**Kick-off: mecanum chassis for the assembly platforms**

We build mobile assembly platforms for plants' automation teams. We need our own mecanum wheel chassis: a low, battery-driven unit under our existing deck that travels forwards, sideways and round on the spot. We plan 50 a year at no more than €9,000 each in materials, bought parts and labour.

**Deck (fixed)**
- It is held at three vertical M12 points: two in front, 146 mm apart, and one on the centre line 1,264 mm behind them.
- Their seats are 161 mm (front) and 202 mm (rear) above the floor.
- Payload is 500 kg: 125 kg on each front point, 250 kg on the rear one.
- Each point needs 10 mm of cushioned travel.
- Over the wheels the deck's underside is 240 mm above the floor.

**Chassis**
- At most 1,550 mm long, 720 mm wide and 135 kg.
- 48 V, with 1,600 W of rated drive power, as on our other vehicles.
- 0.6 m/s fully loaded, and a forward push of 1.5 kN for a few seconds when docking.
- One eight-hour shift per charge, driving a quarter of the time.
- All four wheels must carry load where the floor puts one wheel 20 mm out of the others' plane.
- Indoors, dry floors, 5 to 40 °C.

**Safety and service**
- Controlled stop from full speed within 0.5 m. The stop function is to reach PL d under ISO 13849-1 and include the deck's own stop buttons and scanners.
- Feet must be kept from the wheels. Guards come within 15 mm of the floor and bear 1,000 N from a foot.
- Two people must be able to push the chassis away when its battery is dead.
- Worn rollers are replaced on the line with the wheel still on.

Processes and suppliers are open.

---

### What the loads ask for

With 120 kg of chassis, 620 kg stands on four wheels: 620 × 9.81 / 4 = 1.52 kN each. Rolling takes an estimated 5 Nm per wheel, or 190 N in all. The docking push therefore needs (1,500 + 190) × 0.106 / 4 = 45 Nm per wheel.

The deck's points settle the plan. A front seat is 161 mm up, and the axle tube's top is at 176 mm, so the springs must stand beside the tubes.

### Choices that fix the layout

| Question | Option | Result |
|---|---|---|
| Where are the axles? | Outside the deck's points | 1,578 mm wheelbase + 212 mm wheel = 1,790 mm; too long |
| | **Inside them** | 950 mm wheelbase, 1,382 mm overall |
| Where is the gearbox? | Behind the wheel's flange | Each drive moves 66 mm inward; with the same cable room the width is 778 mm |
| | **Inside the hub** | 646 mm |
| Uneven floor? | Rigid frame | A wheel lifts |
| | Four sprung wheels, 100 N/mm | The payload lowers the deck 12 mm; four guided arms |
| | **Front axle pivots** | One pin, cheaper than four arms |
| Roller carriers? | Two lobed discs | The disc must come off to free a roller |
| | **Separate lugs** | One roller comes out alone |

The deck's underside limits the wheel. The deck can sink 6 mm, and it rolls with the front axle: at 3° it drops 312 × sin 3° = 16 mm over a rear wheel's outer edge. That leaves 240 − 22 = 218 mm, so I take 212 mm.

### A wheel with its drive inside

Nine rollers, 102 mm long and 38 mm thick, lie at 45° on a 174 mm circle. Each covers 2 × atan(34/87) = 43° of the wheel. At nine the pitch is 40°, which leaves overlap; eight would leave gaps.

The gearbox, 70 mm across, lies in a hollow stub axle. The drum runs round it on two thin ball bearings with centres 58 mm apart. The small one locates the wheel and the large one floats. The floor contact wanders 34 mm to either side, so the small bearing sees up to 1.52 × 68 / 58 = 1.8 kN from the wheel load. The sideways force at rated torque adds 538 × 106 / 58 = 1.0 kN.

The splined output floats in the hub cover and carries torque only. Two dowels pass the torque to the drum.

Rated drive force along a roller is 57 / 0.106 × √2 = 760 N. A bronze thrust washer of 167 mm² takes it at 4.6 MPa.

### Torque, speed and grip

Each wheel has a 400 W motor, four making 1,600 W. Through 50:1 it gives 1.27 × 50 × 0.9 = 57 Nm against the 45 needed, and 114 Nm peak. The gearbox is rated 60 and 120 Nm. At 60 rpm the chassis runs 0.67 m/s.

Docking asks for a tread friction of 422 × √2 / 1,521 = 0.39.

### The pivot carries more than the floor's twist

The front springs stand 160 mm ahead of the axle, so the pin holds 250 × 9.81 × 0.16 = 392 Nm at rest. Sideways drive at peak torque, if the treads grip, adds 2 × 1,075 × 0.259 = 557 Nm at right angles, about 680 Nm together at the axle's middle. A 50 mm pin with a 34 mm bore has a section modulus of 9,650 mm³, so it sees a nominal 71 MPa at most where the journal leaves its collar. It is welded through both tube walls; between them the cables' window leaves under a third of that modulus sideways, while the moment only about halves, so the stress is higher there. That stress, and the notch at the collar's sharp corner, must be worked out before release.

Its two bronze bushes, centres 31 mm apart, would then see at most 22 kN each, or 15 MPa on 50 × 29 mm. At rest it is 9 MPa.

Two pegs in polyurethane sleeves stop the axle at 3°, which is 518 × sin 3° = 27 mm across the track. There the beams' flanges still clear the tube by 3.9 mm.

### Frame and deck springs

Two folded channels, 120 × 40 × 4 mm, join a milled cross member in front to a saddle welded to the rear tube. Their height holds the battery and an electronics plate above it. Shims fill each channel as bent.

One type of air spring, 4 kN at 10 bar, serves all three points: 6 bar at the rear for 2.45 kN, and 3 bar in front for 1.23 kN. Rubber mounts would need two stiffnesses.

### Materials and processes at 50 a year

Nothing here pays for stamping or die-casting tools. Only the lugs and treads get moulds.

| Pieces | Material | Process | What it asks |
|---|---|---|---|
| Beams, lid, saddle, spring brackets | S235 | Laser, folded (lid flat) | Holes near the brackets' bends drilled later |
| Axle tubes | S355 | Sawn, milled | Square ends |
| Axle flanges | S235 | Turned | Drilled in a jig after welding |
| Pivot pin, stop pegs | S355 | Turned; pin also milled | Shoulders that set depth |
| Cable pipe, struts | S235 | Sawn tube; pipe turned | |
| Cross member | 6061 | Milled | Bores from one face |
| Stub axles, drums, roller cores | 6061 | Turned | Bearing seats of axle and drum each in one chucking |
| Hub covers, pivot washer | C45 | Turned; splines slotted | Relief groove |
| Lugs | Cast steel | Investment cast | Socket reamed in a jig |
| Roller shafts | 16MnCr5 | Turned, hardened, ground | |
| Treads | TPU | Moulded on the core | Primed core |
| Thrust washers, races | Sintered bronze, stainless 301 | Turned, laser | Washers oiled again |
| Guard carriers, bars; rails | S355; S235 | Laser; bars turned | Carriers' and rails' screw holes countersunk |
| Tray, electronics plate | 5052 | Laser; tray folded | |

Steel drums would add 0.43 litre × 5.1 kg × 4 = 9 kg, and steel cores and stub axles about 11 kg more. That makes 140 kg, over the limit, hence aluminium.

### Power, stopping and leads

Bought parts include motors, gearboxes, bearings, air springs, two dual drivers, safety gear and a 48 V, 20 Ah battery. Driving takes 4 × 5 × 6.28 = 126 W, or about 180 W with losses. Two hours of that, and 40 W of controls for eight, come to 680 of 960 Wh.

Drivers ramp down at 1.5 m/s²: 0.67² / 3 = 0.15 m, in 0.45 s. After 0.5 s a two-channel relay drops two contactors in series and the brakes' supply. If the ramp fails, the chassis first runs 0.67 × 0.5 = 0.34 m; a ramp of 0.7 m/s² would need a delay of 1.0 s, and so 0.67 m. The 0.16 m left ask the brakes for at least 0.67² / 0.32 = 1.4 m/s², or 870 N; the time they take to close, still to be had from their maker, raises that. They hold 4 × 2 × 50 / 0.106 = 3,770 N, as far as the treads grip. The deck's buttons and scanners close the same loop. A separate 24 V box at the release socket lifts the brakes of a dead chassis.

Motor, brake and encoder leads leave through the hollow pin, where they twist by only 3°, or through a rear pipe. Service loops let each wheel module be plugged in outside its flange.

### Assembly and roller changes

Weld and coat the axles; build rollers as closed cartridges; fit the lugs and rollers one by one to the drum. Motor, gearbox, stub axle and wheel become one module on four studs. The tray is wired and gets its beams; then the axle units slide in and are bolted.

To change a roller, its outer lug comes off. The inner lug's screw is reached through a spare hole in the axle flange and a notch in the stub axle.

### Check against the brief

| Target | Verdict |
|---|---|
| 1,550 × 720 mm | Met: 1,382 × 646 mm |
| Deck at 240 mm clears the wheels | Missed for an off-centre load; 5 mm left at full roll with the load centred |
| Deck points and seats | Met: M12, 146 mm apart in front, the rear one 1,264 mm behind; seats at 161 and 202 mm |
| 500 kg | Not shown yet: the pivot pin's stress at its window and collar is to be worked out, then tested, as is bush wear |
| 10 mm cushioning | Met: 12 mm |
| 135 kg | 120 kg estimated; to be weighed |
| 48 V, 1,600 W; 0.6 m/s | Voltage and speed met: 48 V, 0.67 m/s. The motors are rated 4 × 400 W, but can't hold that for long inside the closed tubes |
| 1.5 kN push | Torque met; grip to be tested |
| Sideways and turning | To be tested |
| One shift | To be tested |
| 20 mm out of plane | Met: 27 mm |
| 5 to 40 °C | To be tested; in a warm drum the bearing rings rely on retaining compound |
| Stop in 0.5 m, PL d | 0.15 m with the ramp, to be tested; if the ramp fails, 0.34 m before the brakes' supply is cut, which leaves them 0.16 m, to be tested too. A stop at 1.5 m/s² may shift the deck's load, and sideways it unloads a front spring once the load's centre is 36 × 9.81 / 1.5 = 235 mm above it, so the deck's stops named below must hold then too, and under the brakes alone, which can stop harder still. Loaded stops to be measured with the ramp switched off too, and PL d of the whole loop to be assessed |
| Guards within 15 mm | Met outside, before and behind the wheel: 13 mm under each straight outer rail and 14 mm under the bars. Missed on the wheel's inner side, where the carrier's edge rises to 106 − 58 = 48 mm; it must reach lower there, or get a rail of its own. With the bars 18 mm higher and a sagging rail, only the rail's middle would be low enough |
| 1,000 N on a guard | To be tested: bar 208 MPa, but the load also twists the 12 mm carrier with up to 159 Nm. Beside the bar, where it is 28 mm wide, that gives 155 MPa of shear; at 8 mm it would be over 300, and S355 yields at about 205 |
| Pushed when dead | To be tested |
| Roller change on the line | Access provided; to be tried |
| €9,000 | Not costed; materials, bought parts and labour must be priced before release. Folded beams, the single pivot, one drum for both hands and one spring type serve it |

Weak spots:
- The wheels' hands turn the chassis on a lever of (950 − 518) / 2 = 216 mm, giving 465 Nm. The opposite pattern gives 734 mm with the same parts, and is the change to make if turning proves weak. It loads the pivot more: the sideways force then adds 2 × 1,075 × 0.11 = 237 Nm at the bushes, which would see up to 29 kN each.
- Rated torque can't be held for long inside the closed tube; drivers cut the current at 100 °C in the winding. How long it lasts must be calculated, and the buyer asked whether that will do for the 1,600 W; if not, the motors need a better path for their heat.
- With the deck's narrow front pair, a load centre 36 mm off the middle unloads one spring. Any offset also leans the deck beyond the 3° counted above, and it can then touch a wheel. Stops must catch the leaning deck before it touches a wheel, also at the pivot's 3°, and hold down the unloaded spring's plate, yet leave the springs their 10 mm of travel.

The model below still lacks the deck's stops and a low enough guard on the wheels' inner side, and that holds up its release.

design.py (build123d, millimetres) builds the pieces and their assembly, and ends with product, the parts list, where each made piece names the folder of its shop programs. Its other words: bodies: what moves as one, the first standing still; joins: how the copies of a body hold; joints: a tree, each at 0 in the pose drawn; stops: copies that meet at the end of a range; couples: gears, screws, belts and cables; rolls: how it runs on the floor; springs: their two ends; cables: drawn only; order: each copy with the way it comes from, and how far; show: about six seconds of the product at work; along: threaded on before the wire is fixed; carries: the load of its use; yearly: how many are made in a year; spec: the ratings, loads, sizes and flows of such a product; drives: what moves each axis; tools: tool points with their payload; unit: two parts of one bought reducer or screw; tolerances: datums, sizes and fits that matter, by piece. Part 1 of 3:

FILE: design.py
"""Mecanum drive chassis for a mobile assembly platform: two axle tubes with a driven wheel at each end, two side beams under a lid, three air springs for the deck."""
import math

from build123d import *


# ---- Chassis: x runs forward, to the end with two air springs
WHEELBASE, TRACK, WHEEL_D = 950, 518, 212
AXLE_X, AXLE_Z, WHEEL_Y = WHEELBASE / 2, WHEEL_D / 2, TRACK / 2
# Each wheel: end, side, hand of its rollers, angle of its first lug.
WHEELS = {"front right": (1, -1, 1, 9), "front left": (1, 1, -1, 20), "rear right": (-1, -1, -1, 27), "rear left": (-1, 1, 1, 16)}
LEAD_IN = 0.5
CLEARANCE = {3: 3.4, 4: 4.5, 5: 5.5, 6: 6.6, 8: 9, 10: 11}
PITCH = {3: 0.5, 4: 0.7, 5: 0.8, 6: 1, 8: 1.25, 10: 1.5, 12: 1.75}
SUNK_HEAD = 2.24  # ISO 10642 head, in thread diameters
WASHER_T = 1.6  # ISO 7089, M6 and M8
TAP_RUN_OUT = 2.5  # pitches of drilled hole under a thread

# ---- Roller: z along its shaft, from its middle
ROLLERS, ROLLER_ANGLE, ROLLER_CIRCLE = 9, 45, 174
TREAD_L, TREAD_D, TREAD_END_D = 102, WHEEL_D - ROLLER_CIRCLE, 24.5
CORE_D, CORE_END_D, CORE_WAIST_L, CORE_BORE = 27, 20, 36, 15.5
SHAFT_D, SHAFT_L, JOURNAL_D, BELLY_D = 8, 115.8, 12, 15  # the belly keeps the journals' slope under 4 minutes at 1.5 kN
NEEDLE_D, NEEDLE_L, NEEDLE_PLAY = 16, 14, 0.03  # drawn cup HK1214-2RS, 6.2 kN static against 1.65 kN at the hand-over
THRUST_D, THRUST_T, THRUST_BORE, THRUST_PILOT_L = 19, 1, 12.2, 2  # 4.6 MPa at the rated torque, for a ninth of each turn
RACE_T, RACE_PLAY, END_PLAY = 1, 0.1, 0.25  # the roller's play between its races, and theirs between the cast lugs, at each end

# ---- Wheel: z along its axis, outward from its middle
DRUM_D, DRUM_FACE, DRUM_WAIST_D = 144, 37, 112
DRUM_RIM_T, DRUM_RIM_EDGE = 12, 2  # the treads clear the rims by 1.8
SPIGOT_D, SPIGOT_OUT, SPIGOT_IN = 107, 42, -49
LUG_CIRCLE, LUG_TURN, LUG_W, LUG_T, LUG_TOP_D, LUG_BLEND, LUG_EDGE = 130, 30, 30, 16, 148, 2, 2
FINGER_W, FINGER_T, FINGER_L, FINGER_LEAN, FINGER_EDGE, FINGER_NECK, FINGER_FLARE = 16, 10, 32, 18, 3, 12, 30
FINGER_BEVEL = 17  # the tip falls back with the wheel's circle, and stays 3.7 inside the treads
FINGER_FACE = TREAD_L / 2 + RACE_PLAY + RACE_T + END_PLAY
SOCKET_D, SOCKET_DRILL, SOCKET_DEPTH = 8.02, 7.8, 5.8  # reamed for the roller shaft
COVER_D, COVER_T, COVER_CIRCLE, COVER_SCREWS, COVER_TURN = 106, 6, 95, 5, 5
COVER_PILOT_T, BOSS_D, BOSS_END, COVER_FLOOR, RELIEF_D, RELIEF_W = 2, 36, 14, 38, 27, 3
DOWEL_D, DOWEL_L, DOWEL_OUT, DOWEL_TURNS = 5, 12, 3.5, (41, 185)
BEARING_W, BIG_BORE, BIG_D, BIG_Z, SMALL_BORE, SMALL_D, SMALL_Z = 10, 80, 100, -39, 65, 85, 19  # 6816 and 6813
BIG_SEAT, SMALL_SEAT, BIG_JOURNAL, SMALL_JOURNAL = BIG_D - 0.025, SMALL_D - 0.025, BIG_BORE - 0.02, SMALL_BORE - 0.02  # N7 in the turning drum, g6 on the standing stub axle
BIG_FLOAT, SMALL_SHOULDER_D, CAP_NIP = 0.5, 70, 0.05  # the small bearing is held both ways and locates the wheel; the large one floats
SNAP_D, SNAP_BORE, SNAP_T, SNAP_GROOVE_W, SNAP_LAND = 88, 81, 2.5, 2.65, 3.5
SEAL_BORE, SEAL_W, DRUM_BORE, DRUM_SHOULDER_D = 85, 9, 94, 80

# ---- Drive, in the wheel's z
STUB_D, STUB_FACE, STUB_T = 146, -64, 7
PILOT_D, PILOT_L, PILOT_PLAY, PILOT_MOUTH, O_RING_CORD, O_GROOVE_D, O_GROOVE_W = 104, 10, 0.06, 1, 2, 100.8, 2.65
BARREL_D, BARREL_BORE, BARREL_END, NOSE_END = 78, 71, 15, SMALL_Z + BEARING_W - CAP_NIP
CAP_D, CAP_T, SERVICE_W = 70, 4, 16
GEAR_D, GEAR_FACE, GEAR_L, GEAR_PILOT_D, GEAR_CIRCLE, GEAR_SCREW, GEAR_RATIO = 70, 9, 98, 40, 52, 6, 50
SPLINES, SPLINE_ROOT_D, SPLINE_D, SPLINE_W = 6, 21, 25, 5
SPLINE_PLAY, FLANK_PLAY, OUTPUT_GAP = 0.3, 0.08, 2  # the shaft floats in the cover, sideways and lengthwise, and carries torque only
MOTOR_D, MOTOR_L, MOTOR_FLANGE_D, MOTOR_FLANGE_T, MOTOR_PILOT_D, MOTOR_CIRCLE, ADAPTER_T = 80, 62, 100, 8, 70, 90, 14
MOTOR_SHAFT_D, MOTOR_SHAFT_L, MOTOR_KEY, MOTOR_KEY_L, MOTOR_KEY_Z = 14, 30, 5, 20, 7  # DIN 6885
BRAKE_D, BRAKE_L, ENCODER_D, ENCODER_L = 56, 22, 38, 14
PLUG_D, PLUG_L, PLUG_IN = {"power": 16, "brake": 8, "encoder": 12}, 15, 8  # three sizes, so that no lead fits another's socket
MOTOR_SOCKETS = {"power": (38, -MOTOR_L), "brake": (-25, -MOTOR_L - BRAKE_L), "encoder": (0, -MOTOR_L - BRAKE_L - ENCODER_L - PLUG_IN)}  # x and z of each mouth

# ---- Axle: x away from the beams, y along the tube, z up from its axis
TUBE_D, TUBE_END = 140, 154
TUBE_WALL, RING_T, RING_PILOT_L, WELD_PLAY = 6, 14, 4, 0.2
NECK_D, FLANGE_D, FLANGE_T, FLANGE_CIRCLE, FLANGE_HOLES = 114, 150, 4, 130, 8
FLANGE_FACE = WHEEL_Y + STUB_FACE
PIN_D, PIN_PLAY, PIN_BORE, PIN_BORE_END, PIN_MOUTH = 50, 0.06, 34, -40, 1
WINDOW_W, WINDOW_L, WINDOW_Z, WINDOW_EDGE, PIN_FLATS, PIN_FLAT_L = 28, 56, -8, 1, 38, 62
PIPE_D, PIPE_SPIGOT_D, PIPE_ROOT = 40, 38, 60
PIN_COLLAR_D, PIN_COLLAR, PIN_TAIL_D, PIN_TAIL, PIN_HEEL_D, PIN_CONE = 64, (50, 77), 24, -69.5, 32, -49
PIN_THREAD, PIN_PITCH, PIN_RELIEF_D, PIN_RELIEF_W, PIN_END = 45, 1.5, 42.8, 3, 160
PEG_D, PEG_Y, PEG_SPIGOT_D, PEG_ROOT, PEG_L, PEG_EDGE, PIVOT_RANGE = 20, 86, 16, 64, 34, 1, 3
PLATE_T, BEND_R = 4, 4
BRACKET_W, BRACKET_DEPTH, BRACKET_LIP, PAD_Y = 122, 95, 22, 73
LOW_TOP, LOW_PAD_X, HIGH_TOP, HIGH_PAD_X, BRACKET_NOSE = 17, 160, 58, 154, 59
BRACKET_HEEL, VALVE_HOLE_D = 40, 24
PAD_SIDE, PAD_CORNER, PAD_T, PAD_HOLES = 108, 8, 4, 90
PAD_RING_D, PAD_RING_BORE, PAD_RING_H, PAD_RING_BLEND, PAD_RING_EDGE = 100, 84, 19, 3.5, 2
PAD_H, PAD_PLATE_D, PAD_PLATE_T, PAD_THREAD = 38, 76, 3, 12
PAD_STROKE, PAD_TILT, PAD_BOSS_D, PAD_BOSS_L, PAD_BUFFER_D, PAD_WALL = 12, 4, 24, 17, 36, 6

# ---- Guard: x across the wheel, y up from its axis
RAIL_T, CARRIER_T, GUARD_OUT, BAR_D, BAR_EDGE, BAR_X, BAR_DROP, RAIL_W = 8, 12, 323, 20, 0.3, 105, 82, 22  # the bars end 14 above the floor, the rail 13
BAR_L = GUARD_OUT - TUBE_END - CARRIER_T - RAIL_T
BAR_SCREW, BAR_SCREW_TAP = 10, 20  # a foot on the rail's corner pulls it with 15 kN, half its proof load
CARRIER_TOP, CARRIER_SHOULDER, CARRIER_BORE, CARRIER_D, CARRIER_ARMPIT = 13, 90, 115, 148, 52
CARRIER_SCREWS = (202.5, 270, 337.5)

# ---- Frame: z up from the axles
BEAM_L, BEAM_H, BEAM_FLANGE, FRAME_W, BEAM_CUT_X = 840, 120, 40, 278, 397
BEAM_CORNER = 5  # the corners stay clear of the rocking axle up to 5 degrees
BOLT_X, BOLT_PITCH, BOLT_Y, BOLT_HEAD_D, BOLT_HEAD_T = 365, 40, 112, 20, 3
BOLT_L, BOLT_NECK, BOLT_SQUARE = 135, 8.3, 8.8
LID_L, LID_W, LID_NOTCH_X, LID_NOTCH_Y = 842, 256, 321, 98
LID_PIN_X, MAGNET_X, MAGNET_D = 290, 200, 8
MEMBER_T, MEMBER_POST, MEMBER_ARM_H, MEMBER_HUB_D, MEMBER_CORNER, MEMBER_FILLET = 60, 36, 52, 84, 5, 10
SHIM_W, SHIM_T = 30, 1  # picked from 0.5 to 1.5 to fill the channel as bent
MEMBER_W, MEMBER_H = FRAME_W - 2 * PLATE_T - 1, BEAM_H - 2 * PLATE_T - SHIM_T
BUSH_D, BUSH_L, BUSH_FLANGE_D, BUSH_FLANGE_T, PIVOT_WASHER_T, PIVOT_NUT_T, PIVOT_END_PLAY = 56, 29, 62, 3, 4, 10, 0.3
PIN_SHOULDER = PIN_COLLAR[1] + MEMBER_T + 2 * BUSH_FLANGE_T + PIVOT_END_PLAY
SLEEVE_D, SLEEVE_L, SLEEVE_SQUEEZE, BUSH_OVERSIZE = 38, 20, 0.3, 0.06
GROMMET_BORE, GROMMET_L, GROMMET_RIM_D, GROMMET_RIM_T, GROMMET_SQUEEZE = 29, 12, 42, 4.5, 0.5
WASHER_BORE = PIN_THREAD + 0.3
SADDLE_W, SADDLE_H, SADDLE_BACK, STRUT_D, STRUT_WALL = 260, BEAM_H - 2 * (PLATE_T + SHIM_T), 154, 16, 3
SLEEVE_BORE = PEG_D + 2 * PEG_Y * math.sin(math.radians(PIVOT_RANGE))

# ---- Electrics: places in the chassis
TRAY_W, TRAY_T, TRAY_SCREW_X, WALL_GAP, WALL_HOLE_D = 254, 3, (-255, -85, 85, 255), 0.5, 33
TRAY_L = 2 * (AXLE_X - PIN_END - GROMMET_RIM_T + GROMMET_SQUEEZE)
TRAY_Z = AXLE_Z - BEAM_H / 2
BATTERY, BATTERY_AT, BATTERY_FEET = (300, 90, 85), (0, -47), (318, 36)
DRIVER, DRIVER_X, DRIVER_FEET = (40, 170, 105), 235, (24, 150)
CONTACTOR, CONTACTORS_AT, FUSE, FUSE_AT, SMALL_FEET = (36, 44, 48), ((48, 52), (122, 52)), (26, 56, 48), (-150, 70), 30
SMALL_FUSE, SMALL_FUSE_AT, PRECHARGE, PRECHARGE_AT = (20, 44, 44), (-56, 56), (30, 48, 48), (0, 46.5)
RESISTOR, RESISTOR_AT, RESISTOR_FEET = (28, 70, 16), (47, 53), 50  # from its driver's middle
DECK, DECK_POSTS, SPACER_L = (372, 92, 2), (354, 74), 90
DECK_Z = TRAY_Z + SPACER_L + DECK[2]
CONVERTER, CONVERTER_AT, RELAY, RELAY_AT, MODULE_FEET = (74, 70, 24), (-122, -50), (84, 70, 22.5), (120, -50), 50
BOARD, BOARD_AT, BOARD_HOLES, STANDOFF_L = (140, 76, 1.6), (-4, -47), (130, 66), 8
BOARD_Z = DECK_Z - DECK[2] + STANDOFF_L
BOARD_SOCKETS = {"supply": -52, "rear driver": -36.5, "battery": -18.5, "deck": -0.5, "front driver": 17.5, "release": 32, "relay": 48.5}
BRAKE_SOCKETS = {"rear left": -31, "rear right": -19, "front right": 26, "front left": 38}  # on the board's other edge
# Each panel unit: x, hole, height over the axles
PANEL = {"Charging socket": (-110, 24, 14), "Isolator": (-30, 22.5, 0), "Deck socket": (26, 16.2, 14), "Release socket": (60, 12.2, 14),
         "Stop button": (100, 22.5, 14), "Safety socket": (150, 20.2, 14), "Reset button": (192, 22.5, 14)}
NOTCH_W, NOTCH_TO = 3.2, 12.9  # IEC 60947-5-1 notch, which keeps the isolator from turning
TERMINAL_D, TERMINAL_L, POWER_Z, RETURN_Z, SIGNAL_Z = 12, 8, 98, 60, 150
DRIVER_SOCKETS = {"power": (12, 0), "encoder": (9, -21)}  # beside and above the pivot axis


# ---------------------------------------------------------------- Shared sketches and features
def polar(radius, angle):
    return radius * math.cos(math.radians(angle)), radius * math.sin(math.radians(angle))


def ring_of(circle, count, start=0):
    return [polar(circle / 2, start + 360 * k / count) for k in range(count)]


def corners(length, width, x=0, y=0):
    return [(x + i * length / 2, y + j * width / 2) for i in (1, -1) for j in (1, -1)]


def broken(*points):
    """A turned contour of (diameter, z) by rising z; a third number chamfers that corner. Both ends meet a face."""
    out = []
    for k, (d, z, *edge) in enumerate(points):
        if not edge:
            out.append((d, z))
            continue
        for other in (k - 1, k + 1):
            d1, z1 = points[other][:2] if 0 <= other < len(points) else (d - 2 * edge[0], z)
            share = abs(edge[0]) / math.hypot((d1 - d) / 2, z1 - z)
            out.append((round(d + (d1 - d) * share, 3), round(z + (z1 - z) * share, 3)))
    return out


def half_section(outside, inside=None):
    inside = inside or [(0, outside[0][1]), (0, outside[-1][1])]
    with BuildSketch(Plane.XZ) as section:
        with BuildLine():
            Polyline([(d / 2, z) for d, z in [*outside, *reversed(inside)]], close=True)
        make_face()
    return section.sketch


def bore(d, z0, z1, edge=0):
    return broken((d, z0, -edge), (d, z1, -edge)) if edge else [(d, z0), (d, z1)]


def rod(d, z0, z1, edge=0):
    return broken((d, z0, edge), (d, z1, edge)) if edge else [(d, z0), (d, z1)]


def hole(d, depth, mouth=0, pilot=None):
    """A hole going down from z = 0, with a 90 degree mouth, and a narrower pilot (d, depth) with the drill's point under it."""
    floor = [(0, -pilot[1] - 0.3 * pilot[0]), (pilot[0], -pilot[1]), (pilot[0], -depth)] if pilot else [(0, -depth)]
    top = [(d, (d - mouth) / 2), (mouth, 0)] if mouth else [(d, 0)]
    with BuildPart() as cutter:
        revolve(half_section([*floor, (d, -depth), *top], [(0, 0)]), Axis.Z)
    return cutter.part


def tapped(d, depth):
    return hole(d, depth, pilot=(d - PITCH[d], depth + TAP_RUN_OUT * PITCH[d]))


def countersunk(d, depth):
    return hole(CLEARANCE[d], depth, SUNK_HEAD * d)


def facing(at, way, x_dir=None):
    return Plane(origin=at, z_dir=way, x_dir=x_dir).location


def under(x, y, z):
    return Location((x, y, z), (180, 0, 0))


def channel_section(plane, width, depth, t=PLATE_T, r=BEND_R):
    """A folded U with its back on the sketch's x axis and its legs hanging down."""
    with BuildSketch(plane) as section:
        with Locations((0, -depth)):
            RectangleRounded(width, 2 * depth, r + t)
            RectangleRounded(width - 2 * t, 2 * (depth - t), r, mode=Mode.SUBTRACT)
            Rectangle(width, depth, align=(Align.CENTER, Align.MAX), mode=Mode.SUBTRACT)
    return section.sketch


UP = (Align.CENTER, Align.CENTER, Align.MIN)
DOWN = (Align.CENTER, Align.CENTER, Align.MAX)

# ---------------------------------------------------------------- Roller
CORE_END, SHAFT_SHOULDER = TREAD_L / 2 - THRUST_T, TREAD_L / 2 + RACE_PLAY
CORE_OUTSIDE = [(CORE_END_D, -CORE_END), (CORE_D, -CORE_WAIST_L / 2), (CORE_D, CORE_WAIST_L / 2), (CORE_END_D, CORE_END)]
NEEDLE_Z, NEEDLE_SEAT_D = CORE_END - THRUST_PILOT_L - 0.2 - NEEDLE_L, NEEDLE_D - 0.03  # R6 for light metal
CORE_INSIDE = broken((NEEDLE_SEAT_D, -CORE_END, -0.3), (NEEDLE_SEAT_D, -NEEDLE_Z), (CORE_BORE, -NEEDLE_Z), (CORE_BORE, NEEDLE_Z), (NEEDLE_SEAT_D, NEEDLE_Z), (NEEDLE_SEAT_D, CORE_END, -0.3))
BELLY_END = NEEDLE_Z - 1
SHAFT_HALF = [(BELLY_D, BELLY_END - 1.5), (JOURNAL_D, BELLY_END), (JOURNAL_D, SHAFT_SHOULDER, 0.3), (SHAFT_D, SHAFT_SHOULDER), (SHAFT_D, SHAFT_L / 2, LEAD_IN)]
SHAFT_OUTSIDE = broken(*[(d, -z, *edge) for d, z, *edge in reversed(SHAFT_HALF)], *SHAFT_HALF)
THRUST_OUTSIDE = broken((NEEDLE_D + 0.02, -THRUST_PILOT_L, 0.3), (NEEDLE_D + 0.02, 0), (THRUST_D, 0), (THRUST_D, THRUST_T))
THRUST_INSIDE = bore(THRUST_BORE, -THRUST_PILOT_L, THRUST_T)


def make_roller_core():
    with BuildPart() as core:
        revolve(half_section(CORE_OUTSIDE, CORE_INSIDE), Axis.Z)
    return core.part


def make_roller_tread():
    """Polyurethane, 95 Shore A. The arcs of the nine treads fill the wheel's circle; a lip at each end shields the thrust washer."""
    with BuildPart() as tread:
        with BuildSketch(Plane.XZ):
            with BuildLine():
                ends = [(TREAD_END_D / 2, side * TREAD_L / 2) for side in (-1, 1)]
                ThreePointArc(ends[0], (TREAD_D / 2, 0), ends[1])
                Polyline(ends[0], (CORE_END_D / 2, -TREAD_L / 2), *[(d / 2, z) for d, z in CORE_OUTSIDE], (CORE_END_D / 2, TREAD_L / 2), ends[1])
            make_face()
        revolve(axis=Axis.Z)
    return tread.part


def make_roller_shaft():
    with BuildPart() as shaft:
        revolve(half_section(SHAFT_OUTSIDE), Axis.Z)
    return shaft.part


def make_thrust_washer():
    """Oil-filled sintered bronze, pressed into the core's end; z = 0 is that end. It turns with the roller and takes the drive force on its face."""
    with BuildPart() as washer:
        revolve(half_section(THRUST_OUTSIDE, THRUST_INSIDE), Axis.Z)
    return washer.part


def make_thrust_race():
    """Hardened strip, bonded to the shaft's shoulder and backed by the lug."""
    with BuildPart() as race:
        with BuildSketch():
            Circle(THRUST_D / 2)
            Circle(SHAFT_D / 2 + 0.1, mode=Mode.SUBTRACT)
        extrude(amount=RACE_T)
    return race.part


def lug_planes(hand):
    """A lug's origin is the mouth of its shaft socket, with x out of the wheel and z along the wheel's axis.
    Gives the socket's plane, x along the finger, and that of the drum's face, x toward the screw."""
    along = Vector(0, *polar(1, 90 - hand * ROLLER_ANGLE))
    finger = Vector(1, 0, 0).rotate(Axis((0, 0, 0), along), hand * FINGER_LEAN)
    centre = Vector(-ROLLER_CIRCLE / 2, 0, DRUM_FACE) - along * FINGER_FACE
    return Plane((0, 0, 0), finger, along), Plane(centre, (*polar(1, hand * LUG_TURN), 0), (0, 0, 1))


def make_lug_casting():
    socket, seat = lug_planes(1)
    half, spread = FINGER_W / 2, FINGER_FLARE - math.sqrt(FINGER_FLARE ** 2 - (FINGER_L - FINGER_NECK) ** 2)
    with BuildPart() as finger:
        with BuildSketch(socket):
            with BuildLine():
                RadiusArc((-FINGER_L, -half - spread), (-FINGER_NECK, -half), FINGER_FLARE)
                Line((-FINGER_NECK, -half), (0, -half))
                ThreePointArc((0, -half), (half, 0), (0, half))
                Polyline((0, half), (-FINGER_L, half), (-FINGER_L, -half - spread))
            make_face()
        lean, rise = polar(1, 90 + FINGER_BEVEL)
        extrude(amount=(FINGER_T + spread) / rise, dir=socket.x_dir * lean + socket.z_dir * rise)
        with BuildSketch(Plane(socket.origin, socket.x_dir, -socket.y_dir)):
            with BuildLine():
                Polyline((-FINGER_L, FINGER_T + spread), (-FINGER_L, 0), (FINGER_W, 0), (FINGER_W, FINGER_T), (-FINGER_NECK, FINGER_T))
                RadiusArc((-FINGER_NECK, FINGER_T), (-FINGER_L, FINGER_T + spread), FINGER_FLARE)
            make_face()
        extrude(amount=LUG_W, both=True, mode=Mode.INTERSECT)
        middles = {edge: socket.to_local_coords(edge @ 0.5) for edge in finger.edges()}
        fillet([edge for edge, at in middles.items() if at.Z > FINGER_T - 0.1 and at.X > 1 - FINGER_L and (abs(at.Y) > 1 or at.X > 0)], FINGER_EDGE)
        with BuildSketch(seat.offset(-LUG_T)):
            Rectangle(WHEEL_D, LUG_W, align=(Align.MIN, Align.CENTER))
            Circle(LUG_TOP_D / 2, mode=Mode.SUBTRACT)
        extrude(amount=2 * LUG_T, mode=Mode.INTERSECT)
    with BuildPart() as lug:
        with BuildSketch(seat):
            Circle(LUG_TOP_D / 2)
            Circle(SPIGOT_D / 2, mode=Mode.SUBTRACT)
            Rectangle(LUG_TOP_D, LUG_W, align=(Align.MIN, Align.CENTER), mode=Mode.INTERSECT)
        extrude(amount=LUG_T)
        add(finger.part)
        middles = {edge: seat.to_local_coords(edge @ 0.5) for edge in lug.edges()}
        fillet([edge for edge, at in middles.items() if abs(math.hypot(at.X, at.Y) - LUG_TOP_D / 2) < 0.02 and 0.1 < at.Z < LUG_T - 0.1 and abs(at.Y) < LUG_W / 2 - 0.1], LUG_BLEND)
        middles = {edge: seat.to_local_coords(edge @ 0.5) for edge in lug.edges()}
        fillet([edge for edge, at in middles.items() if at.Z > LUG_T - 0.1 and (abs(at.Y) > LUG_W / 2 - 0.1 or at.X < SPIGOT_D / 2 + 0.1)], LUG_EDGE)
    return lug.part


def make_lug(hand):
    """The foot's hollow face bears on the drum's spigot, which takes the wheel load and clocks the lug. Its seat, bare as blasted, grips the drum's bare face against the drive force."""
    socket, seat = lug_planes(1)
    with BuildPart() as lug:
        add(make_lug_casting())
        with Locations(seat.location * Pos(LUG_CIRCLE / 2, 0, LUG_T)):
            add(countersunk(6, LUG_T), mode=Mode.SUBTRACT)
        with Locations(socket.location * under(0, 0, 0)):
            add(hole(SOCKET_D, SOCKET_DEPTH - 0.5, SOCKET_D + 0.6, (SOCKET_DRILL, SOCKET_DEPTH)), mode=Mode.SUBTRACT)
        if hand < 0:
            mirror(about=Plane.XZ, mode=Mode.REPLACE)
    return lug.part


def make_right_hand_lug():
    return make_lug(1)


def make_left_hand_lug():
    return make_lug(-1)


# ---------------------------------------------------------------- Wheel hub
WAIST = DRUM_FACE - DRUM_RIM_T
DRUM_OUTSIDE = broken((SPIGOT_D, SPIGOT_IN, LEAD_IN), (SPIGOT_D, -DRUM_FACE), (DRUM_D, -DRUM_FACE, 1), (DRUM_D, -WAIST, DRUM_RIM_EDGE), (DRUM_WAIST_D, -WAIST), (DRUM_WAIST_D, WAIST), (DRUM_D, WAIST, DRUM_RIM_EDGE),
                      (DRUM_D, DRUM_FACE, 1), (SPIGOT_D, DRUM_FACE), (SPIGOT_D, SPIGOT_OUT, LEAD_IN))
SNAP_Z = SMALL_Z - SNAP_GROOVE_W
DRUM_INSIDE = broken((BIG_SEAT, SPIGOT_IN, -1), (BIG_SEAT, BIG_Z + BEARING_W), (DRUM_BORE, BIG_Z + BEARING_W), (DRUM_BORE, SNAP_Z - SNAP_LAND), (SMALL_SEAT, SNAP_Z - SNAP_LAND, LEAD_IN),
                     (SMALL_SEAT, SNAP_Z), (SNAP_D, SNAP_Z), (SNAP_D, SMALL_Z), (SMALL_SEAT, SMALL_Z), (SMALL_SEAT, SMALL_Z + BEARING_W), (DRUM_SHOULDER_D, SMALL_Z + BEARING_W), (DRUM_SHOULDER_D, SPIGOT_OUT, -LEAD_IN))
OUTER_LUG_HOLES, INNER_LUG_HOLES = ring_of(LUG_CIRCLE, ROLLERS), ring_of(LUG_CIRCLE, ROLLERS, -2 * LUG_TURN)
COVER_HOLES, DOWEL_HOLES = ring_of(COVER_CIRCLE, COVER_SCREWS, COVER_TURN), [polar(COVER_CIRCLE / 2, turn) for turn in DOWEL_TURNS]
COVER_TAP, DOWEL_DEPTH, DOWEL_SEAT_D, DOWEL_SLIP_D = 12, DOWEL_L - DOWEL_OUT, DOWEL_D - 0.02, DOWEL_D + 0.07
COVER_FACE, COVER_PILOT_D = SPIGOT_OUT + COVER_T, DRUM_SHOULDER_D - 0.03
COVER_OUTSIDE = broken((BOSS_D, BOSS_END, LEAD_IN), (BOSS_D, SPIGOT_OUT - COVER_PILOT_T), (COVER_PILOT_D, SPIGOT_OUT - COVER_PILOT_T, LEAD_IN), (COVER_PILOT_D, SPIGOT_OUT), (COVER_D, SPIGOT_OUT), (COVER_D, COVER_FACE, LEAD_IN))
COVER_INSIDE = broken((SPLINE_ROOT_D, BOSS_END, -LEAD_IN), (SPLINE_ROOT_D, COVER_FLOOR - RELIEF_W), (RELIEF_D, COVER_FLOOR - RELIEF_W), (RELIEF_D, COVER_FLOOR), (6, COVER_FLOOR), (6, COVER_FACE))


def make_hub_drum():
    """The two rings of lug holes lie half a pitch apart, so one drum serves both hands."""
    with BuildPart() as drum:
        revolve(half_section(DRUM_OUTSIDE, DRUM_INSIDE), Axis.Z)
        with Locations(*[(x, y, DRUM_FACE) for x, y in OUTER_LUG_HOLES], *[under(x, y, -DRUM_FACE) for x, y in INNER_LUG_HOLES]):
            add(hole(6, DRUM_RIM_T), mode=Mode.SUBTRACT)
        with Locations([(x, y, SPIGOT_OUT) for x, y in COVER_HOLES]):
            add(tapped(4, COVER_TAP), mode=Mode.SUBTRACT)
        with Locations([(x, y, SPIGOT_OUT) for x, y in DOWEL_HOLES]):
            add(hole(DOWEL_SEAT_D, DOWEL_DEPTH, DOWEL_D + 0.6, (DOWEL_D - 0.2, DOWEL_DEPTH + 1)), mode=Mode.SUBTRACT)
    return drum.part


def make_hub_cover():
    """Carries the torque from the gearbox's splines to the drum's dowels. The centre screw shuts the hole that they are greased through."""
    with BuildPart() as cover:
        revolve(half_section(COVER_OUTSIDE, COVER_INSIDE), Axis.Z)
        with BuildSketch(Plane.XY.offset(BOSS_END)):
            with PolarLocations(0, SPLINES):
                Rectangle(SPLINE_D / 2, SPLINE_W, align=(Align.MIN, Align.CENTER))
        extrude(amount=COVER_FLOOR - RELIEF_W - BOSS_END, mode=Mode.SUBTRACT)
        with Locations((0, 0, COVER_FACE)):
            add(hole(6, COVER_T, SUNK_HEAD * 6), mode=Mode.SUBTRACT)
        with Locations([(x, y, COVER_FACE) for x, y in COVER_HOLES]):
            add(countersunk(4, COVER_T), mode=Mode.SUBTRACT)
        with Locations([under(x, y, SPIGOT_OUT) for x, y in DOWEL_HOLES]):
            add(hole(DOWEL_SLIP_D, DOWEL_OUT + 0.5), mode=Mode.SUBTRACT)
            add(hole(DOWEL_D - 0.2, DOWEL_OUT + 1), mode=Mode.SUBTRACT)
    return cover.part


# ---------------------------------------------------------------- Stub axle
PILOT_END, O_GROOVE_Z, STUB_PILOT_D, NOSE_BORE = STUB_FACE - PILOT_L, STUB_FACE - 6, PILOT_D - PILOT_PLAY, GEAR_PILOT_D + 0.02
STUB_OUTSIDE = broken((STUB_PILOT_D, PILOT_END, 1), (STUB_PILOT_D, O_GROOVE_Z), (O_GROOVE_D, O_GROOVE_Z), (O_GROOVE_D, O_GROOVE_Z + O_GROOVE_W), (STUB_PILOT_D, O_GROOVE_Z + O_GROOVE_W), (STUB_PILOT_D, STUB_FACE),
                      (STUB_D, STUB_FACE, LEAD_IN), (STUB_D, STUB_FACE + STUB_T, LEAD_IN), (SEAL_BORE, STUB_FACE + STUB_T), (SEAL_BORE, BIG_Z - BIG_FLOAT, LEAD_IN), (BIG_JOURNAL, BIG_Z - BIG_FLOAT), (BIG_JOURNAL, BIG_Z + BEARING_W),
                      (BARREL_D, BIG_Z + BEARING_W + 3), (BARREL_D, BARREL_END, LEAD_IN), (SMALL_SHOULDER_D, BARREL_END), (SMALL_SHOULDER_D, SMALL_Z), (SMALL_JOURNAL, SMALL_Z), (SMALL_JOURNAL, NOSE_END, LEAD_IN))
STUB_INSIDE = broken((BARREL_BORE, PILOT_END, -1), (BARREL_BORE, GEAR_FACE), (NOSE_BORE, GEAR_FACE, LEAD_IN), (NOSE_BORE, NOSE_END))
STUD_HOLES, GEAR_HOLES = ring_of(FLANGE_CIRCLE, FLANGE_HOLES // 2, 45), ring_of(GEAR_CIRCLE, 4, 45)


def make_stub_axle():
    """Hollow: the gearbox lies inside it, the hub's bearings and seal outside. Four screws, locked in its flange before the wheel goes on, stand as studs.
    An inner lug screw backs out into the flange's notch, turned through a spare hole of the axle flange: so a roller is changed with the wheel on."""
    with BuildPart() as stub:
        revolve(half_section(STUB_OUTSIDE, STUB_INSIDE), Axis.Z)
        with Locations([(x, y, STUB_FACE + STUB_T) for x, y in STUD_HOLES]):
            add(hole(6, STUB_T, SUNK_HEAD * 6), mode=Mode.SUBTRACT)
        with Locations([(x, y, NOSE_END) for x, y in GEAR_HOLES]):
            add(hole(CLEARANCE[GEAR_SCREW], NOSE_END - GEAR_FACE), mode=Mode.SUBTRACT)
        with BuildSketch(Plane.XY.offset(STUB_FACE)):
            SlotCenterPoint((-STUB_D / 2, 0), (-LUG_CIRCLE / 2, 0), SERVICE_W)
        extrude(amount=STUB_T, mode=Mode.SUBTRACT)
    return stub.part


def make_bearing_cap():
    with BuildPart() as cap:
        with BuildSketch():
            Circle(CAP_D / 2)
            Circle(BOSS_D / 2 + 1, mode=Mode.SUBTRACT)
            with Locations(GEAR_HOLES):
                Circle(CLEARANCE[GEAR_SCREW] / 2, mode=Mode.SUBTRACT)
        extrude(amount=CAP_T)
    return cap.part


# ---------------------------------------------------------------- Axle weldment
TUBE_BORE, TUBE_L, RING_Z = TUBE_D - 2 * TUBE_WALL, 2 * (TUBE_END - RING_T), TUBE_END - FLANGE_FACE
SPOOL_OUTSIDE = broken((TUBE_BORE - 2 * WELD_PLAY, RING_Z - RING_T - RING_PILOT_L, LEAD_IN), (TUBE_BORE - 2 * WELD_PLAY, RING_Z - RING_T), (TUBE_D, RING_Z - RING_T), (TUBE_D, RING_Z), (NECK_D, RING_Z),
                       (NECK_D, -FLANGE_T), (FLANGE_D, -FLANGE_T), (FLANGE_D, 0, LEAD_IN))
SPOOL_INSIDE = broken((PILOT_D, RING_Z - RING_T - RING_PILOT_L), (PILOT_D, 0, -PILOT_MOUTH))
CARRIER_HOLES, CARRIER_TAP = [polar(FLANGE_CIRCLE / 2, turn) for turn in CARRIER_SCREWS], 9
SPOOL_HOLES = ring_of(FLANGE_CIRCLE, FLANGE_HOLES) + CARRIER_HOLES[::2]
PIN_HEEL = -math.sqrt((TUBE_BORE / 2) ** 2 - (PIN_HEEL_D / 2) ** 2)
PIN_OUTSIDE = broken((PIN_TAIL_D, PIN_TAIL, LEAD_IN), (PIN_TAIL_D, PIN_HEEL), (PIN_HEEL_D, PIN_HEEL), (PIN_D, PIN_CONE), (PIN_D, PIN_COLLAR[0] - 7), (PIN_COLLAR_D, PIN_COLLAR[0]), (PIN_COLLAR_D, PIN_COLLAR[1]),
                     (PIN_D - PIN_PLAY, PIN_COLLAR[1]), (PIN_D - PIN_PLAY, PIN_SHOULDER, LEAD_IN), (PIN_RELIEF_D, PIN_SHOULDER), (PIN_RELIEF_D, PIN_SHOULDER + PIN_RELIEF_W),
                     (PIN_THREAD, PIN_SHOULDER + PIN_RELIEF_W), (PIN_THREAD, PIN_END, 1.2))
PIN_INSIDE = broken((0, PIN_TAIL), (0, PIN_BORE_END), (PIN_BORE, PIN_BORE_END), (PIN_BORE, PIN_END, -PIN_MOUTH))
PEG_OUTSIDE = broken((PEG_SPIGOT_D, 0, LEAD_IN), (PEG_SPIGOT_D, TUBE_D / 2 - PEG_ROOT), (PEG_D, TUBE_D / 2 - PEG_ROOT), (PEG_D, PEG_L, PEG_EDGE))
PIPE_OUTSIDE, PIPE_INSIDE = [(PIPE_SPIGOT_D, PIPE_ROOT), (PIPE_SPIGOT_D, TUBE_D / 2), (PIPE_D, TUBE_D / 2), (PIPE_D, PIN_END)], bore(PIN_BORE, PIPE_ROOT, PIN_END, PIN_MOUTH)
SADDLE_HOLES, STRUT_L = corners(BOLT_PITCH, 2 * BOLT_Y, BOLT_X - AXLE_X), SADDLE_H - 2 * PLATE_T


def make_tube(upper, lower=()):
    """Along x, with holes (x, diameter of what is welded in) in its top and its bottom."""
    with BuildPart() as tube:
        with BuildSketch(Plane.YZ):
            Circle(TUBE_D / 2)
            Circle(TUBE_BORE / 2, mode=Mode.SUBTRACT)
        extrude(amount=TUBE_L / 2, both=True)
        for holes, align in ((upper, UP), (lower, DOWN)):
            for x, d in holes:
                with Locations((x, 0, 0)):
                    Cylinder((d + WELD_PLAY) / 2, TUBE_D, align=align, mode=Mode.SUBTRACT)
    return tube.part


def make_axle_tube():
    return make_tube([(0, PIN_COLLAR_D), (PEG_Y, PEG_SPIGOT_D), (-PEG_Y, PEG_SPIGOT_D)], [(0, PIN_TAIL_D)])


def make_rear_axle_tube():
    return make_tube([(0, PIPE_SPIGOT_D)])


def make_axle_flange():
    """End ring, neck and flange in one; z = 0 is the flange's face. Three of its holes let a key through to the guard carrier's screws."""
    with BuildPart() as spool:
        revolve(half_section(SPOOL_OUTSIDE, SPOOL_INSIDE), Axis.Z)
        with Locations(SPOOL_HOLES):
            add(hole(CLEARANCE[6], FLANGE_T), mode=Mode.SUBTRACT)
        with Locations([(x, y, RING_Z) for x, y in CARRIER_HOLES]):
            add(tapped(6, CARRIER_TAP), mode=Mode.SUBTRACT)
    return spool.part


def make_pivot_pin():
    """Welded through both walls of the tube, z = 0 on the tube's axis; its heel stops on the far wall. The drives' leads enter by the window and leave by the bore."""
    with BuildPart() as pin:
        revolve(half_section(PIN_OUTSIDE, PIN_INSIDE), Axis.Z)
        for side in (1, -1):
            flat = Plane((0, side * PIN_FLATS / 2, WINDOW_Z), (0, 0, 1), (0, side, 0))
            with BuildSketch(flat):
                Rectangle(PIN_FLAT_L, PIN_D)
            extrude(amount=PIN_D, mode=Mode.SUBTRACT)
        with BuildSketch(flat):
            SlotOverall(WINDOW_L, WINDOW_W)
        extrude(amount=-PIN_FLATS, mode=Mode.SUBTRACT)
        chamfer([edge for face in pin.faces().filter_by(Plane.XZ) for wire in face.inner_wires() for edge in wire.edges()], WINDOW_EDGE)
    return pin.part


def make_cable_pipe():
    """Leads the rear drives' cables from the tube through the saddle; z = 0 on the tube's axis."""
    with BuildPart() as pipe:
        revolve(half_section(PIPE_OUTSIDE, PIPE_INSIDE), Axis.Z)
    return pipe.part


def make_stop_peg():
    with BuildPart() as peg:
        revolve(half_section(PEG_OUTSIDE), Axis.Z)
    return peg.part


def on_tube(z):
    return math.sqrt((TUBE_D / 2) ** 2 - z ** 2)


def make_saddle():
    """A folded U whose legs are welded along the rear tube, and bolted between the beams' flanges; the origin lies on the tube's axis."""
    with BuildPart() as saddle:
        extrude(channel_section(Plane((-SADDLE_BACK, 0, 0), (0, 0, 1), (0, -1, 0)), SADDLE_H, SADDLE_BACK - on_tube(STRUT_L / 2)), amount=SADDLE_W / 2, both=True)
        with BuildSketch():
            with Locations(SADDLE_HOLES):
                Circle(CLEARANCE[8] / 2)
        extrude(amount=SADDLE_H, both=True, mode=Mode.SUBTRACT)
        with BuildSketch(Plane.YZ):
            Circle(PIPE_D / 2 + WELD_PLAY)
        extrude(amount=-SADDLE_BACK, mode=Mode.SUBTRACT)
    return saddle.part


def make_saddle_strut():
    """Stands between the saddle's legs, round a beam bolt."""
    with BuildPart() as strut:
        with BuildSketch():
            Circle(STRUT_D / 2)
            Circle(STRUT_D / 2 - STRUT_WALL, mode=Mode.SUBTRACT)
        extrude(amount=STRUT_L)
    return strut.part


def make_bracket(top, pad_x):
    """A folded U whose cheeks are cut round to the tube; the origin lies on the tube's axis."""
    nose, bend, bottom = pad_x + BRACKET_NOSE, top - PLATE_T - BEND_R, top - BRACKET_DEPTH
    with BuildPart() as bracket:
        extrude(channel_section(Plane.YZ.shift_origin((0, 0, top)), BRACKET_W, BRACKET_DEPTH), amount=nose)
        with BuildSketch(Plane.XZ):
            Polygon((BRACKET_HEEL, bottom), (nose - BRACKET_DEPTH + BRACKET_LIP, bottom), (nose, top - BRACKET_LIP), (nose, top), (on_tube(bend), top), (on_tube(bend), bend), (BRACKET_HEEL, bend), align=None)
            Circle(TUBE_D / 2, mode=Mode.SUBTRACT)
        extrude(amount=BRACKET_W, both=True, mode=Mode.INTERSECT)
        with BuildSketch(Plane.XY.offset(top)):
            with Locations((on_tube(top - PLATE_T), 0)):
                Rectangle(BRACKET_NOSE, BRACKET_W - 4 * PLATE_T - 2 * BEND_R, align=(Align.MIN, Align.CENTER))
        extrude(amount=-PLATE_T)
        with BuildSketch(Plane.XY.offset(top)):
            with Locations(corners(PAD_HOLES, PAD_HOLES, pad_x)):
                Circle(CLEARANCE[8] / 2)
            with Locations((pad_x, 0)):
                Circle(VALVE_HOLE_D / 2)
        extrude(amount=-PLATE_T, mode=Mode.SUBTRACT)
    return bracket.part


def make_low_bracket():
    return make_bracket(LOW_TOP, LOW_PAD_X)


def make_high_bracket():
    return make_bracket(HIGH_TOP, HIGH_PAD_X)


# ---------------------------------------------------------------- Guard
BAR_PLACES, BAR_TAP = [(side * BAR_X, -BAR_DROP) for side in (1, -1)], 14
BAR_OUTSIDE = rod(BAR_D, 0, BAR_L, BAR_EDGE)


def make_guard_carrier():
    with BuildPart() as carrier:
        with BuildSketch():
            eye = Vector(*BAR_PLACES[0])
            upper, lower = eye + Vector(*polar(BAR_D / 2, 22)), eye + Vector(*polar(BAR_D / 2, 238))
            with BuildLine():
                Polyline((0, -CARRIER_TOP), (CARRIER_SHOULDER, -CARRIER_TOP), upper)
                ThreePointArc(upper, eye + Vector(*polar(BAR_D / 2, -30)), lower)
                armpit = polar(CARRIER_D / 2, -CARRIER_ARMPIT)
                Line(lower, armpit)
                RadiusArc(armpit, (0, -CARRIER_D / 2), CARRIER_D / 2)
                Line((0, -CARRIER_D / 2), (0, -CARRIER_TOP))
            make_face()
            mirror(about=Plane.YZ)
            Circle(CARRIER_BORE / 2, mode=Mode.SUBTRACT)
        extrude(amount=CARRIER_T)
        with Locations([(x, y, CARRIER_T) for x, y in CARRIER_HOLES]):
            add(countersunk(6, CARRIER_T), mode=Mode.SUBTRACT)
        with Locations([(x, y, CARRIER_T) for x, y in BAR_PLACES]):
            add(hole(CLEARANCE[BAR_SCREW], CARRIER_T), mode=Mode.SUBTRACT)
    return carrier.part


def make_guard_bar():
    with BuildPart() as bar:
        revolve(half_section(BAR_OUTSIDE), Axis.Z)
        with Locations((0, 0, BAR_L)):
            add(tapped(6, BAR_TAP), mode=Mode.SUBTRACT)
        with Locations(under(0, 0, 0)):
            add(tapped(BAR_SCREW, BAR_SCREW_TAP), mode=Mode.SUBTRACT)
    return bar.part


def make_guard_rail():
    with BuildPart() as rail:
        with BuildSketch():
            with Locations((0, -BAR_DROP)):
                SlotOverall(2 * BAR_X + RAIL_W, RAIL_W)
        extrude(amount=RAIL_T, dir=(0, 0, 1))
        with Locations([(x, y, RAIL_T) for x, y in BAR_PLACES]):
            add(countersunk(6, RAIL_T), mode=Mode.SUBTRACT)
    return rail.part


# ---------------------------------------------------------------- Frame
BOLT_PLACES = [(end * BOLT_X + step * BOLT_PITCH / 2, side * BOLT_Y) for side in (-1, 1) for end in (1, -1) for step in (1, -1)]
TRAY_SCREWS = [(x, side * BOLT_Y) for side in (-1, 1) for x in TRAY_SCREW_X]
POSTS, LID_PINS, MAGNETS = corners(2 * BOLT_X, 2 * BOLT_Y), corners(2 * LID_PIN_X, 2 * BOLT_Y), corners(2 * MAGNET_X, 2 * BOLT_Y)
CLINCH = {5: (6.4, 8.7, 2), 6: (8.7, 11, 4)}  # shank, body, height
STANDOFF_D, LID_PIN_D, LID_PIN_HOLE, MAGNET_HOLE = 4.2, 5, 8, MAGNET_D + 0.4


def make_beam(panel_holes=(), notches=()):
    """A channel along x, the outside of its web at y = 0 and its flanges toward -y. Its ends are cut round, clear of the axle tubes."""
    flat, inset, web, bend = BEAM_H / 2 - PLATE_T - BEND_R, BOLT_Y - FRAME_W / 2, BEAM_L / 2 - BEAM_CORNER, PLATE_T + BEND_R
    with BuildPart() as beam:
        extrude(channel_section(Plane((0, 0, 0), (0, 0, -1), (1, 0, 0)), BEAM_H, BEAM_FLANGE), amount=BEAM_L / 2, both=True)
        with BuildSketch():
            Polygon((web, 0), (web, -bend), (BEAM_L / 2, -bend - BEAM_CORNER), (BEAM_L / 2, 0), align=None)
            mirror(about=Plane.YZ)
        extrude(amount=BEAM_H, both=True, mode=Mode.SUBTRACT)
        with BuildSketch(Plane.XZ):
            with BuildLine():
                ThreePointArc((web, flat), (BEAM_CUT_X, 0), (web, -flat))
                Line((web, -flat), (web, flat))
            make_face()
            mirror(about=Plane.YZ)
            for x, d, z in panel_holes:
                with Locations((x, z)):
                    Circle(d / 2)
            for x in notches:
                with Locations((x, 0)):
                    Rectangle(NOTCH_W, NOTCH_TO, align=(Align.CENTER, Align.MIN))
        extrude(amount=PLATE_T, both=True, mode=Mode.SUBTRACT)
        bolts = [(x, inset) for x, y in BOLT_PLACES if y > 0]
        with BuildSketch(Plane.XY.offset(BEAM_H / 2)):
            with Locations(bolts):
                Rectangle(BOLT_SQUARE, BOLT_SQUARE)
            with Locations((LID_PIN_X, inset), (-LID_PIN_X, inset)):
                Circle(LID_PIN_HOLE / 2)
            with Locations((MAGNET_X, inset), (-MAGNET_X, inset)):
                Circle(MAGNET_HOLE / 2)
        extrude(amount=-PLATE_T, mode=Mode.SUBTRACT)
        with BuildSketch(Plane.XY.offset(-BEAM_H / 2)):
            with Locations(bolts):
                Circle(CLEARANCE[8] / 2)
            with Locations([(x, inset) for x in TRAY_SCREW_X]):
                Circle(CLINCH[6][0] / 2)
        extrude(amount=PLATE_T, mode=Mode.SUBTRACT)
    return beam.part


def make_side_beam():
    return make_beam()


def make_panel_beam():
    return make_beam(PANEL.values(), [PANEL["Isolator"][0]])  # holes for the switches and sockets


def make_lid():
    with BuildPart() as lid:
        with BuildSketch() as plan:
            Rectangle(LID_L, 2 * LID_NOTCH_Y)
            Rectangle(2 * LID_NOTCH_X, LID_W)
            fillet(plan.vertices(), 2)
        extrude(amount=PLATE_T)
    return lid.part


def make_cross_member():
    """Along x, with the pivot's bore along z; z = 0 is the face toward the axle. Its posts, each under a shim, fill the beams' channels."""
    with BuildPart() as member:
        with BuildSketch() as plan:
            with Locations((0, -SHIM_T / 2)), GridLocations(MEMBER_W - MEMBER_POST, 0, 2, 1):
                Rectangle(MEMBER_POST, MEMBER_H)
            chamfer([v for v in plan.vertices() if abs(v.X) > MEMBER_W / 2 - 1], MEMBER_CORNER)
            Rectangle(MEMBER_W - MEMBER_POST, MEMBER_ARM_H)
            Circle(MEMBER_HUB_D / 2)
            fillet([v for v in plan.vertices() if abs(abs(v.Y) - MEMBER_ARM_H / 2) < 0.01], MEMBER_FILLET)
        extrude(amount=-MEMBER_T)
        with BuildPart(mode=Mode.SUBTRACT):
            revolve(half_section(bore(BUSH_D, -MEMBER_T, 0, LEAD_IN)), Axis.Z)
        with GridLocations(2 * PEG_Y, 0, 2, 1):
            add(hole(SLEEVE_D, SLEEVE_L, SLEEVE_D + 2 * LEAD_IN), mode=Mode.SUBTRACT)
        with BuildSketch(Plane.XZ):
            with Locations(corners(2 * BOLT_Y, BOLT_PITCH, 0, -MEMBER_T / 2)):
                Circle(CLEARANCE[8] / 2)
        extrude(amount=MEMBER_H, both=True, mode=Mode.SUBTRACT)
    return member.part


def make_post_shim():
    with BuildPart() as shim:
        with BuildSketch():
            RectangleRounded(MEMBER_T, SHIM_W, 3)
            with GridLocations(BOLT_PITCH, 0, 2, 1):
                Circle(CLEARANCE[8] / 2, mode=Mode.SUBTRACT)
        extrude(amount=SHIM_T)
    return shim.part


WASHER_OUTSIDE, WASHER_INSIDE = rod(BUSH_FLANGE_D, 0, PIVOT_WASHER_T, LEAD_IN), bore(WASHER_BORE, 0, PIVOT_WASHER_T, LEAD_IN)


def make_pivot_washer():
    with BuildPart() as washer:
        revolve(half_section(WASHER_OUTSIDE, WASHER_INSIDE), Axis.Z)
    return washer.part


def pair(at, span, along_x=False):
    return [(at[0] + side * span / 2 * along_x, at[1] + side * span / 2 * (not along_x)) for side in (1, -1)]


BATTERY_HOLES, SPACER_HOLES = corners(*BATTERY_FEET, *BATTERY_AT), corners(*DECK_POSTS, *BATTERY_AT)
RESISTORS_AT = [(end * (DRIVER_X + RESISTOR_AT[0]), end * RESISTOR_AT[1]) for end in (1, -1)]
UNIT_HOLES = [*corners(*DRIVER_FEET, DRIVER_X), *corners(*DRIVER_FEET, -DRIVER_X), *[p for at in (*CONTACTORS_AT, FUSE_AT, SMALL_FUSE_AT, PRECHARGE_AT) for p in pair(at, SMALL_FEET)],
              *[p for at in RESISTORS_AT for p in pair(at, RESISTOR_FEET)]]
MODULE_HOLES, BOARD_SCREWS = pair(CONVERTER_AT, MODULE_FEET, True) + pair(RELAY_AT, MODULE_FEET, True), corners(*BOARD_HOLES, *BOARD_AT)
TRAY_FLAT_L = TRAY_L - 6 * TRAY_T

def make_tray():
    """z = 0 is its top. It spreads the drivers' heat. Its end walls fill the beams' channels and reach to the lid, and so shut the bay."""
    with BuildPart() as tray:
        extrude(channel_section(Plane((0, 0, -TRAY_T), (1, 0, 0), (0, 1, 0)), TRAY_L, TRAY_T + BEAM_H - WALL_GAP, TRAY_T, TRAY_T), amount=FRAME_W / 2, both=True)
        with BuildSketch(Plane.YZ.shift_origin((0, 0, BEAM_H / 2))) as wall:
            Rectangle(FRAME_W - 2 * (PLATE_T + WALL_GAP), BEAM_H - 2 * (PLATE_T + WALL_GAP))
            fillet(wall.vertices(), BEND_R)
            Rectangle(FRAME_W - 2 * (BEAM_FLANGE + WALL_GAP), BEAM_H + 2 * TRAY_T)
            Circle(WALL_HOLE_D / 2, mode=Mode.SUBTRACT)
        extrude(amount=TRAY_L, both=True, mode=Mode.INTERSECT)
        with BuildSketch():
            RectangleRounded(TRAY_FLAT_L, TRAY_W, 5)
        extrude(amount=-TRAY_T)
        with BuildSketch():
            for places, d in ((TRAY_SCREWS, CLEARANCE[6]), (BATTERY_HOLES, CLINCH[5][0]), (SPACER_HOLES + UNIT_HOLES, CLEARANCE[5])):
                with Locations(places):
                    Circle(d / 2)
        extrude(amount=-TRAY_T, mode=Mode.SUBTRACT)
    return tray.part


def make_electronics_plate():
    with BuildPart() as plate:
        with BuildSketch():
            RectangleRounded(*DECK[:2], 5)
            for places, d in ((SPACER_HOLES, CLEARANCE[5]), (MODULE_HOLES, CLEARANCE[4]), (BOARD_SCREWS, STANDOFF_D)):
                with Locations([(x - BATTERY_AT[0], y - BATTERY_AT[1]) for x, y in places]):
                    Circle(d / 2, mode=Mode.SUBTRACT)
        extrude(amount=DECK[2])
    return plate.part


def make_controller_board():
    with BuildPart() as board:
        with BuildSketch():
            Rectangle(*BOARD[:2])
            with Locations(corners(*BOARD_HOLES)):
                Circle(3.2 / 2, mode=Mode.SUBTRACT)
        extrude(amount=BOARD[2])
    return board.part


# ---------------------------------------------------------------- Bought: screws and machine elements
KEY_SIZE = {3: 2, 4: 2.5, 5: 3, 6: 4, 8: 5, 10: 6}


def make_screw(kind, d, length):
    cap_d, (button_d, button_h) = {5: 8.5, 6: 10, 8: 13}.get(d), {3: (5.7, 1.65), 4: (7.6, 2.2), 5: (9.5, 2.75), 6: (10.5, 3.3), 10: (17.5, 5.5)}.get(d, (0, 0))
    if kind == "ISO4762":
        head, key = [(d, 0), (cap_d, 0), (cap_d, 0.9 * d), (0.9 * cap_d, d)], KEY_SIZE[d] + 1
    elif kind == "ISO7380":
        head, key = [(d, 0), (button_d, 0), (button_d, 0.15 * button_h), (0.8 * button_d, 0.65 * button_h), (0.8 * d, button_h)], KEY_SIZE[d]
    else:
        head, key = [(d, (1 - SUNK_HEAD) * d / 2), (SUNK_HEAD * d, 0)], KEY_SIZE[d]
    with BuildPart() as screw:
        revolve(half_section([(0.8 * d, -length), (d, 0.1 * d - length), *head]), Axis.Z)
        with BuildSketch(Plane.XY.offset(head[-1][1])):
            RegularPolygon(key / 2, 6, major_radius=False)
        extrude(amount=-0.4 * d, mode=Mode.SUBTRACT)
    return screw.part


def make_hexagon(flats, d, height):
    with BuildPart() as nut:
        with BuildSketch():
            RegularPolygon(flats / 2, 6, major_radius=False)
            Circle(d / 2, mode=Mode.SUBTRACT)
        extrude(amount=height)
    return nut.part


def make_lock_nut(flats, d, body, height):
    """A hexagon with a round crown over its nylon ring."""
    with BuildPart() as nut:
        add(make_hexagon(flats, d, body))
        revolve(half_section(broken((flats - 0.7, body), (flats - 0.7, height, 0.8)), bore(d, body, height)), Axis.Z)
    return nut.part


def make_round(outside, inside=None):
    with BuildPart() as piece:
        revolve(half_section(outside, inside), Axis.Z)
    return piece.part


def make_ring(d, inner, height, edge=0):
    return make_round(rod(d, 0, height, edge), bore(inner, 0, height))


def make_bearing_rings(inner, d):
    """The inner ring with its raceway."""
    land, edge, middle = (d - inner) / 4, 0.6, BEARING_W / 2

    def raceway(top):
        return [(top, middle - 2), (top - 2, middle - 1), (top - 2, middle + 1), (top, middle + 2)]

    rim, lip = inner + land, inner + land + 0.1
    return (make_round([(rim, 0), *raceway(rim), (rim, BEARING_W)], bore(inner, 0, BEARING_W, edge)),
            make_round(rod(d, 0, BEARING_W, edge), [(d - land, 0), (d - land, 0.5), (lip, 0.5), *raceway(lip), (lip, BEARING_W - 0.5), (d - land, BEARING_W - 0.5), (d - land, BEARING_W)]))


def make_snap_ring():
    with BuildPart() as ring:
        add(make_ring(SNAP_D, SNAP_BORE, SNAP_T))
        Box(SNAP_D, 14, SNAP_T, align=(Align.MIN, Align.CENTER, Align.MIN), mode=Mode.SUBTRACT)
    return ring.part


def make_lip_seal():
    return make_round(rod(BIG_D, 0, SEAL_W, LEAD_IN), [(SEAL_BORE + 3, 0), (SEAL_BORE, 5), (SEAL_BORE + 3, 7), (SEAL_BORE + 6, 2), (BIG_D - 4, 2), (BIG_D - 4, SEAL_W)])


def make_o_ring():
    with BuildPart() as ring:
        Torus((PILOT_D - O_RING_CORD) / 2, O_RING_CORD / 2)
    return ring.part


def key_sketch(shaft_d, width, length, z):
    """DIN 6885 form A, on the floor of its seat on the shaft's +x side."""
    with BuildSketch(Plane((shaft_d / 2 - 0.6 * width, 0, z + length / 2), (0, 0, 1), (1, 0, 0))) as plan:
        SlotOverall(length, width)
    return plan.sketch


def make_key(shaft_d, width, length):
    with BuildPart() as key:
        extrude(key_sketch(shaft_d, width, length, 0), amount=width)
    return key.part


def make_beam_bolt():
    with BuildPart() as bolt:
        revolve(half_section(broken((8, -BOLT_L, 0.8), (8, 0), (BOLT_HEAD_D, 0), (BOLT_HEAD_D, BOLT_HEAD_T, 0.8))), Axis.Z)
        Box(BOLT_NECK, BOLT_NECK, PLATE_T - 1, align=DOWN)
    return bolt.part


def make_grommet():
    """Its rim seals on the tray's end wall."""
    neck = PIN_BORE + GROMMET_SQUEEZE
    return make_round(broken((neck, -GROMMET_L, 1), (neck, 0), (GROMMET_RIM_D, 0), (GROMMET_RIM_D, GROMMET_RIM_T)), bore(GROMMET_BORE, -GROMMET_L, GROMMET_RIM_T, 1))


def make_pivot_nut():
    with BuildPart() as nut:
        revolve(half_section(rod(65, 0, PIVOT_NUT_T, 1), bore(PIN_THREAD, 0, PIVOT_NUT_T)), Axis.Z)
        with PolarLocations(65 / 2, 4):
            Box(5, 6, PIVOT_NUT_T, align=UP, mode=Mode.SUBTRACT)
    return nut.part


# ---------------------------------------------------------------- Bought: gearbox (z = 0 is its front face) and motor (z = 0 is its flange)
MOTOR_HOLES, GEAR_TAP = ring_of(MOTOR_CIRCLE, 4, 45), 13
BRAKE_END = -MOTOR_L - BRAKE_L
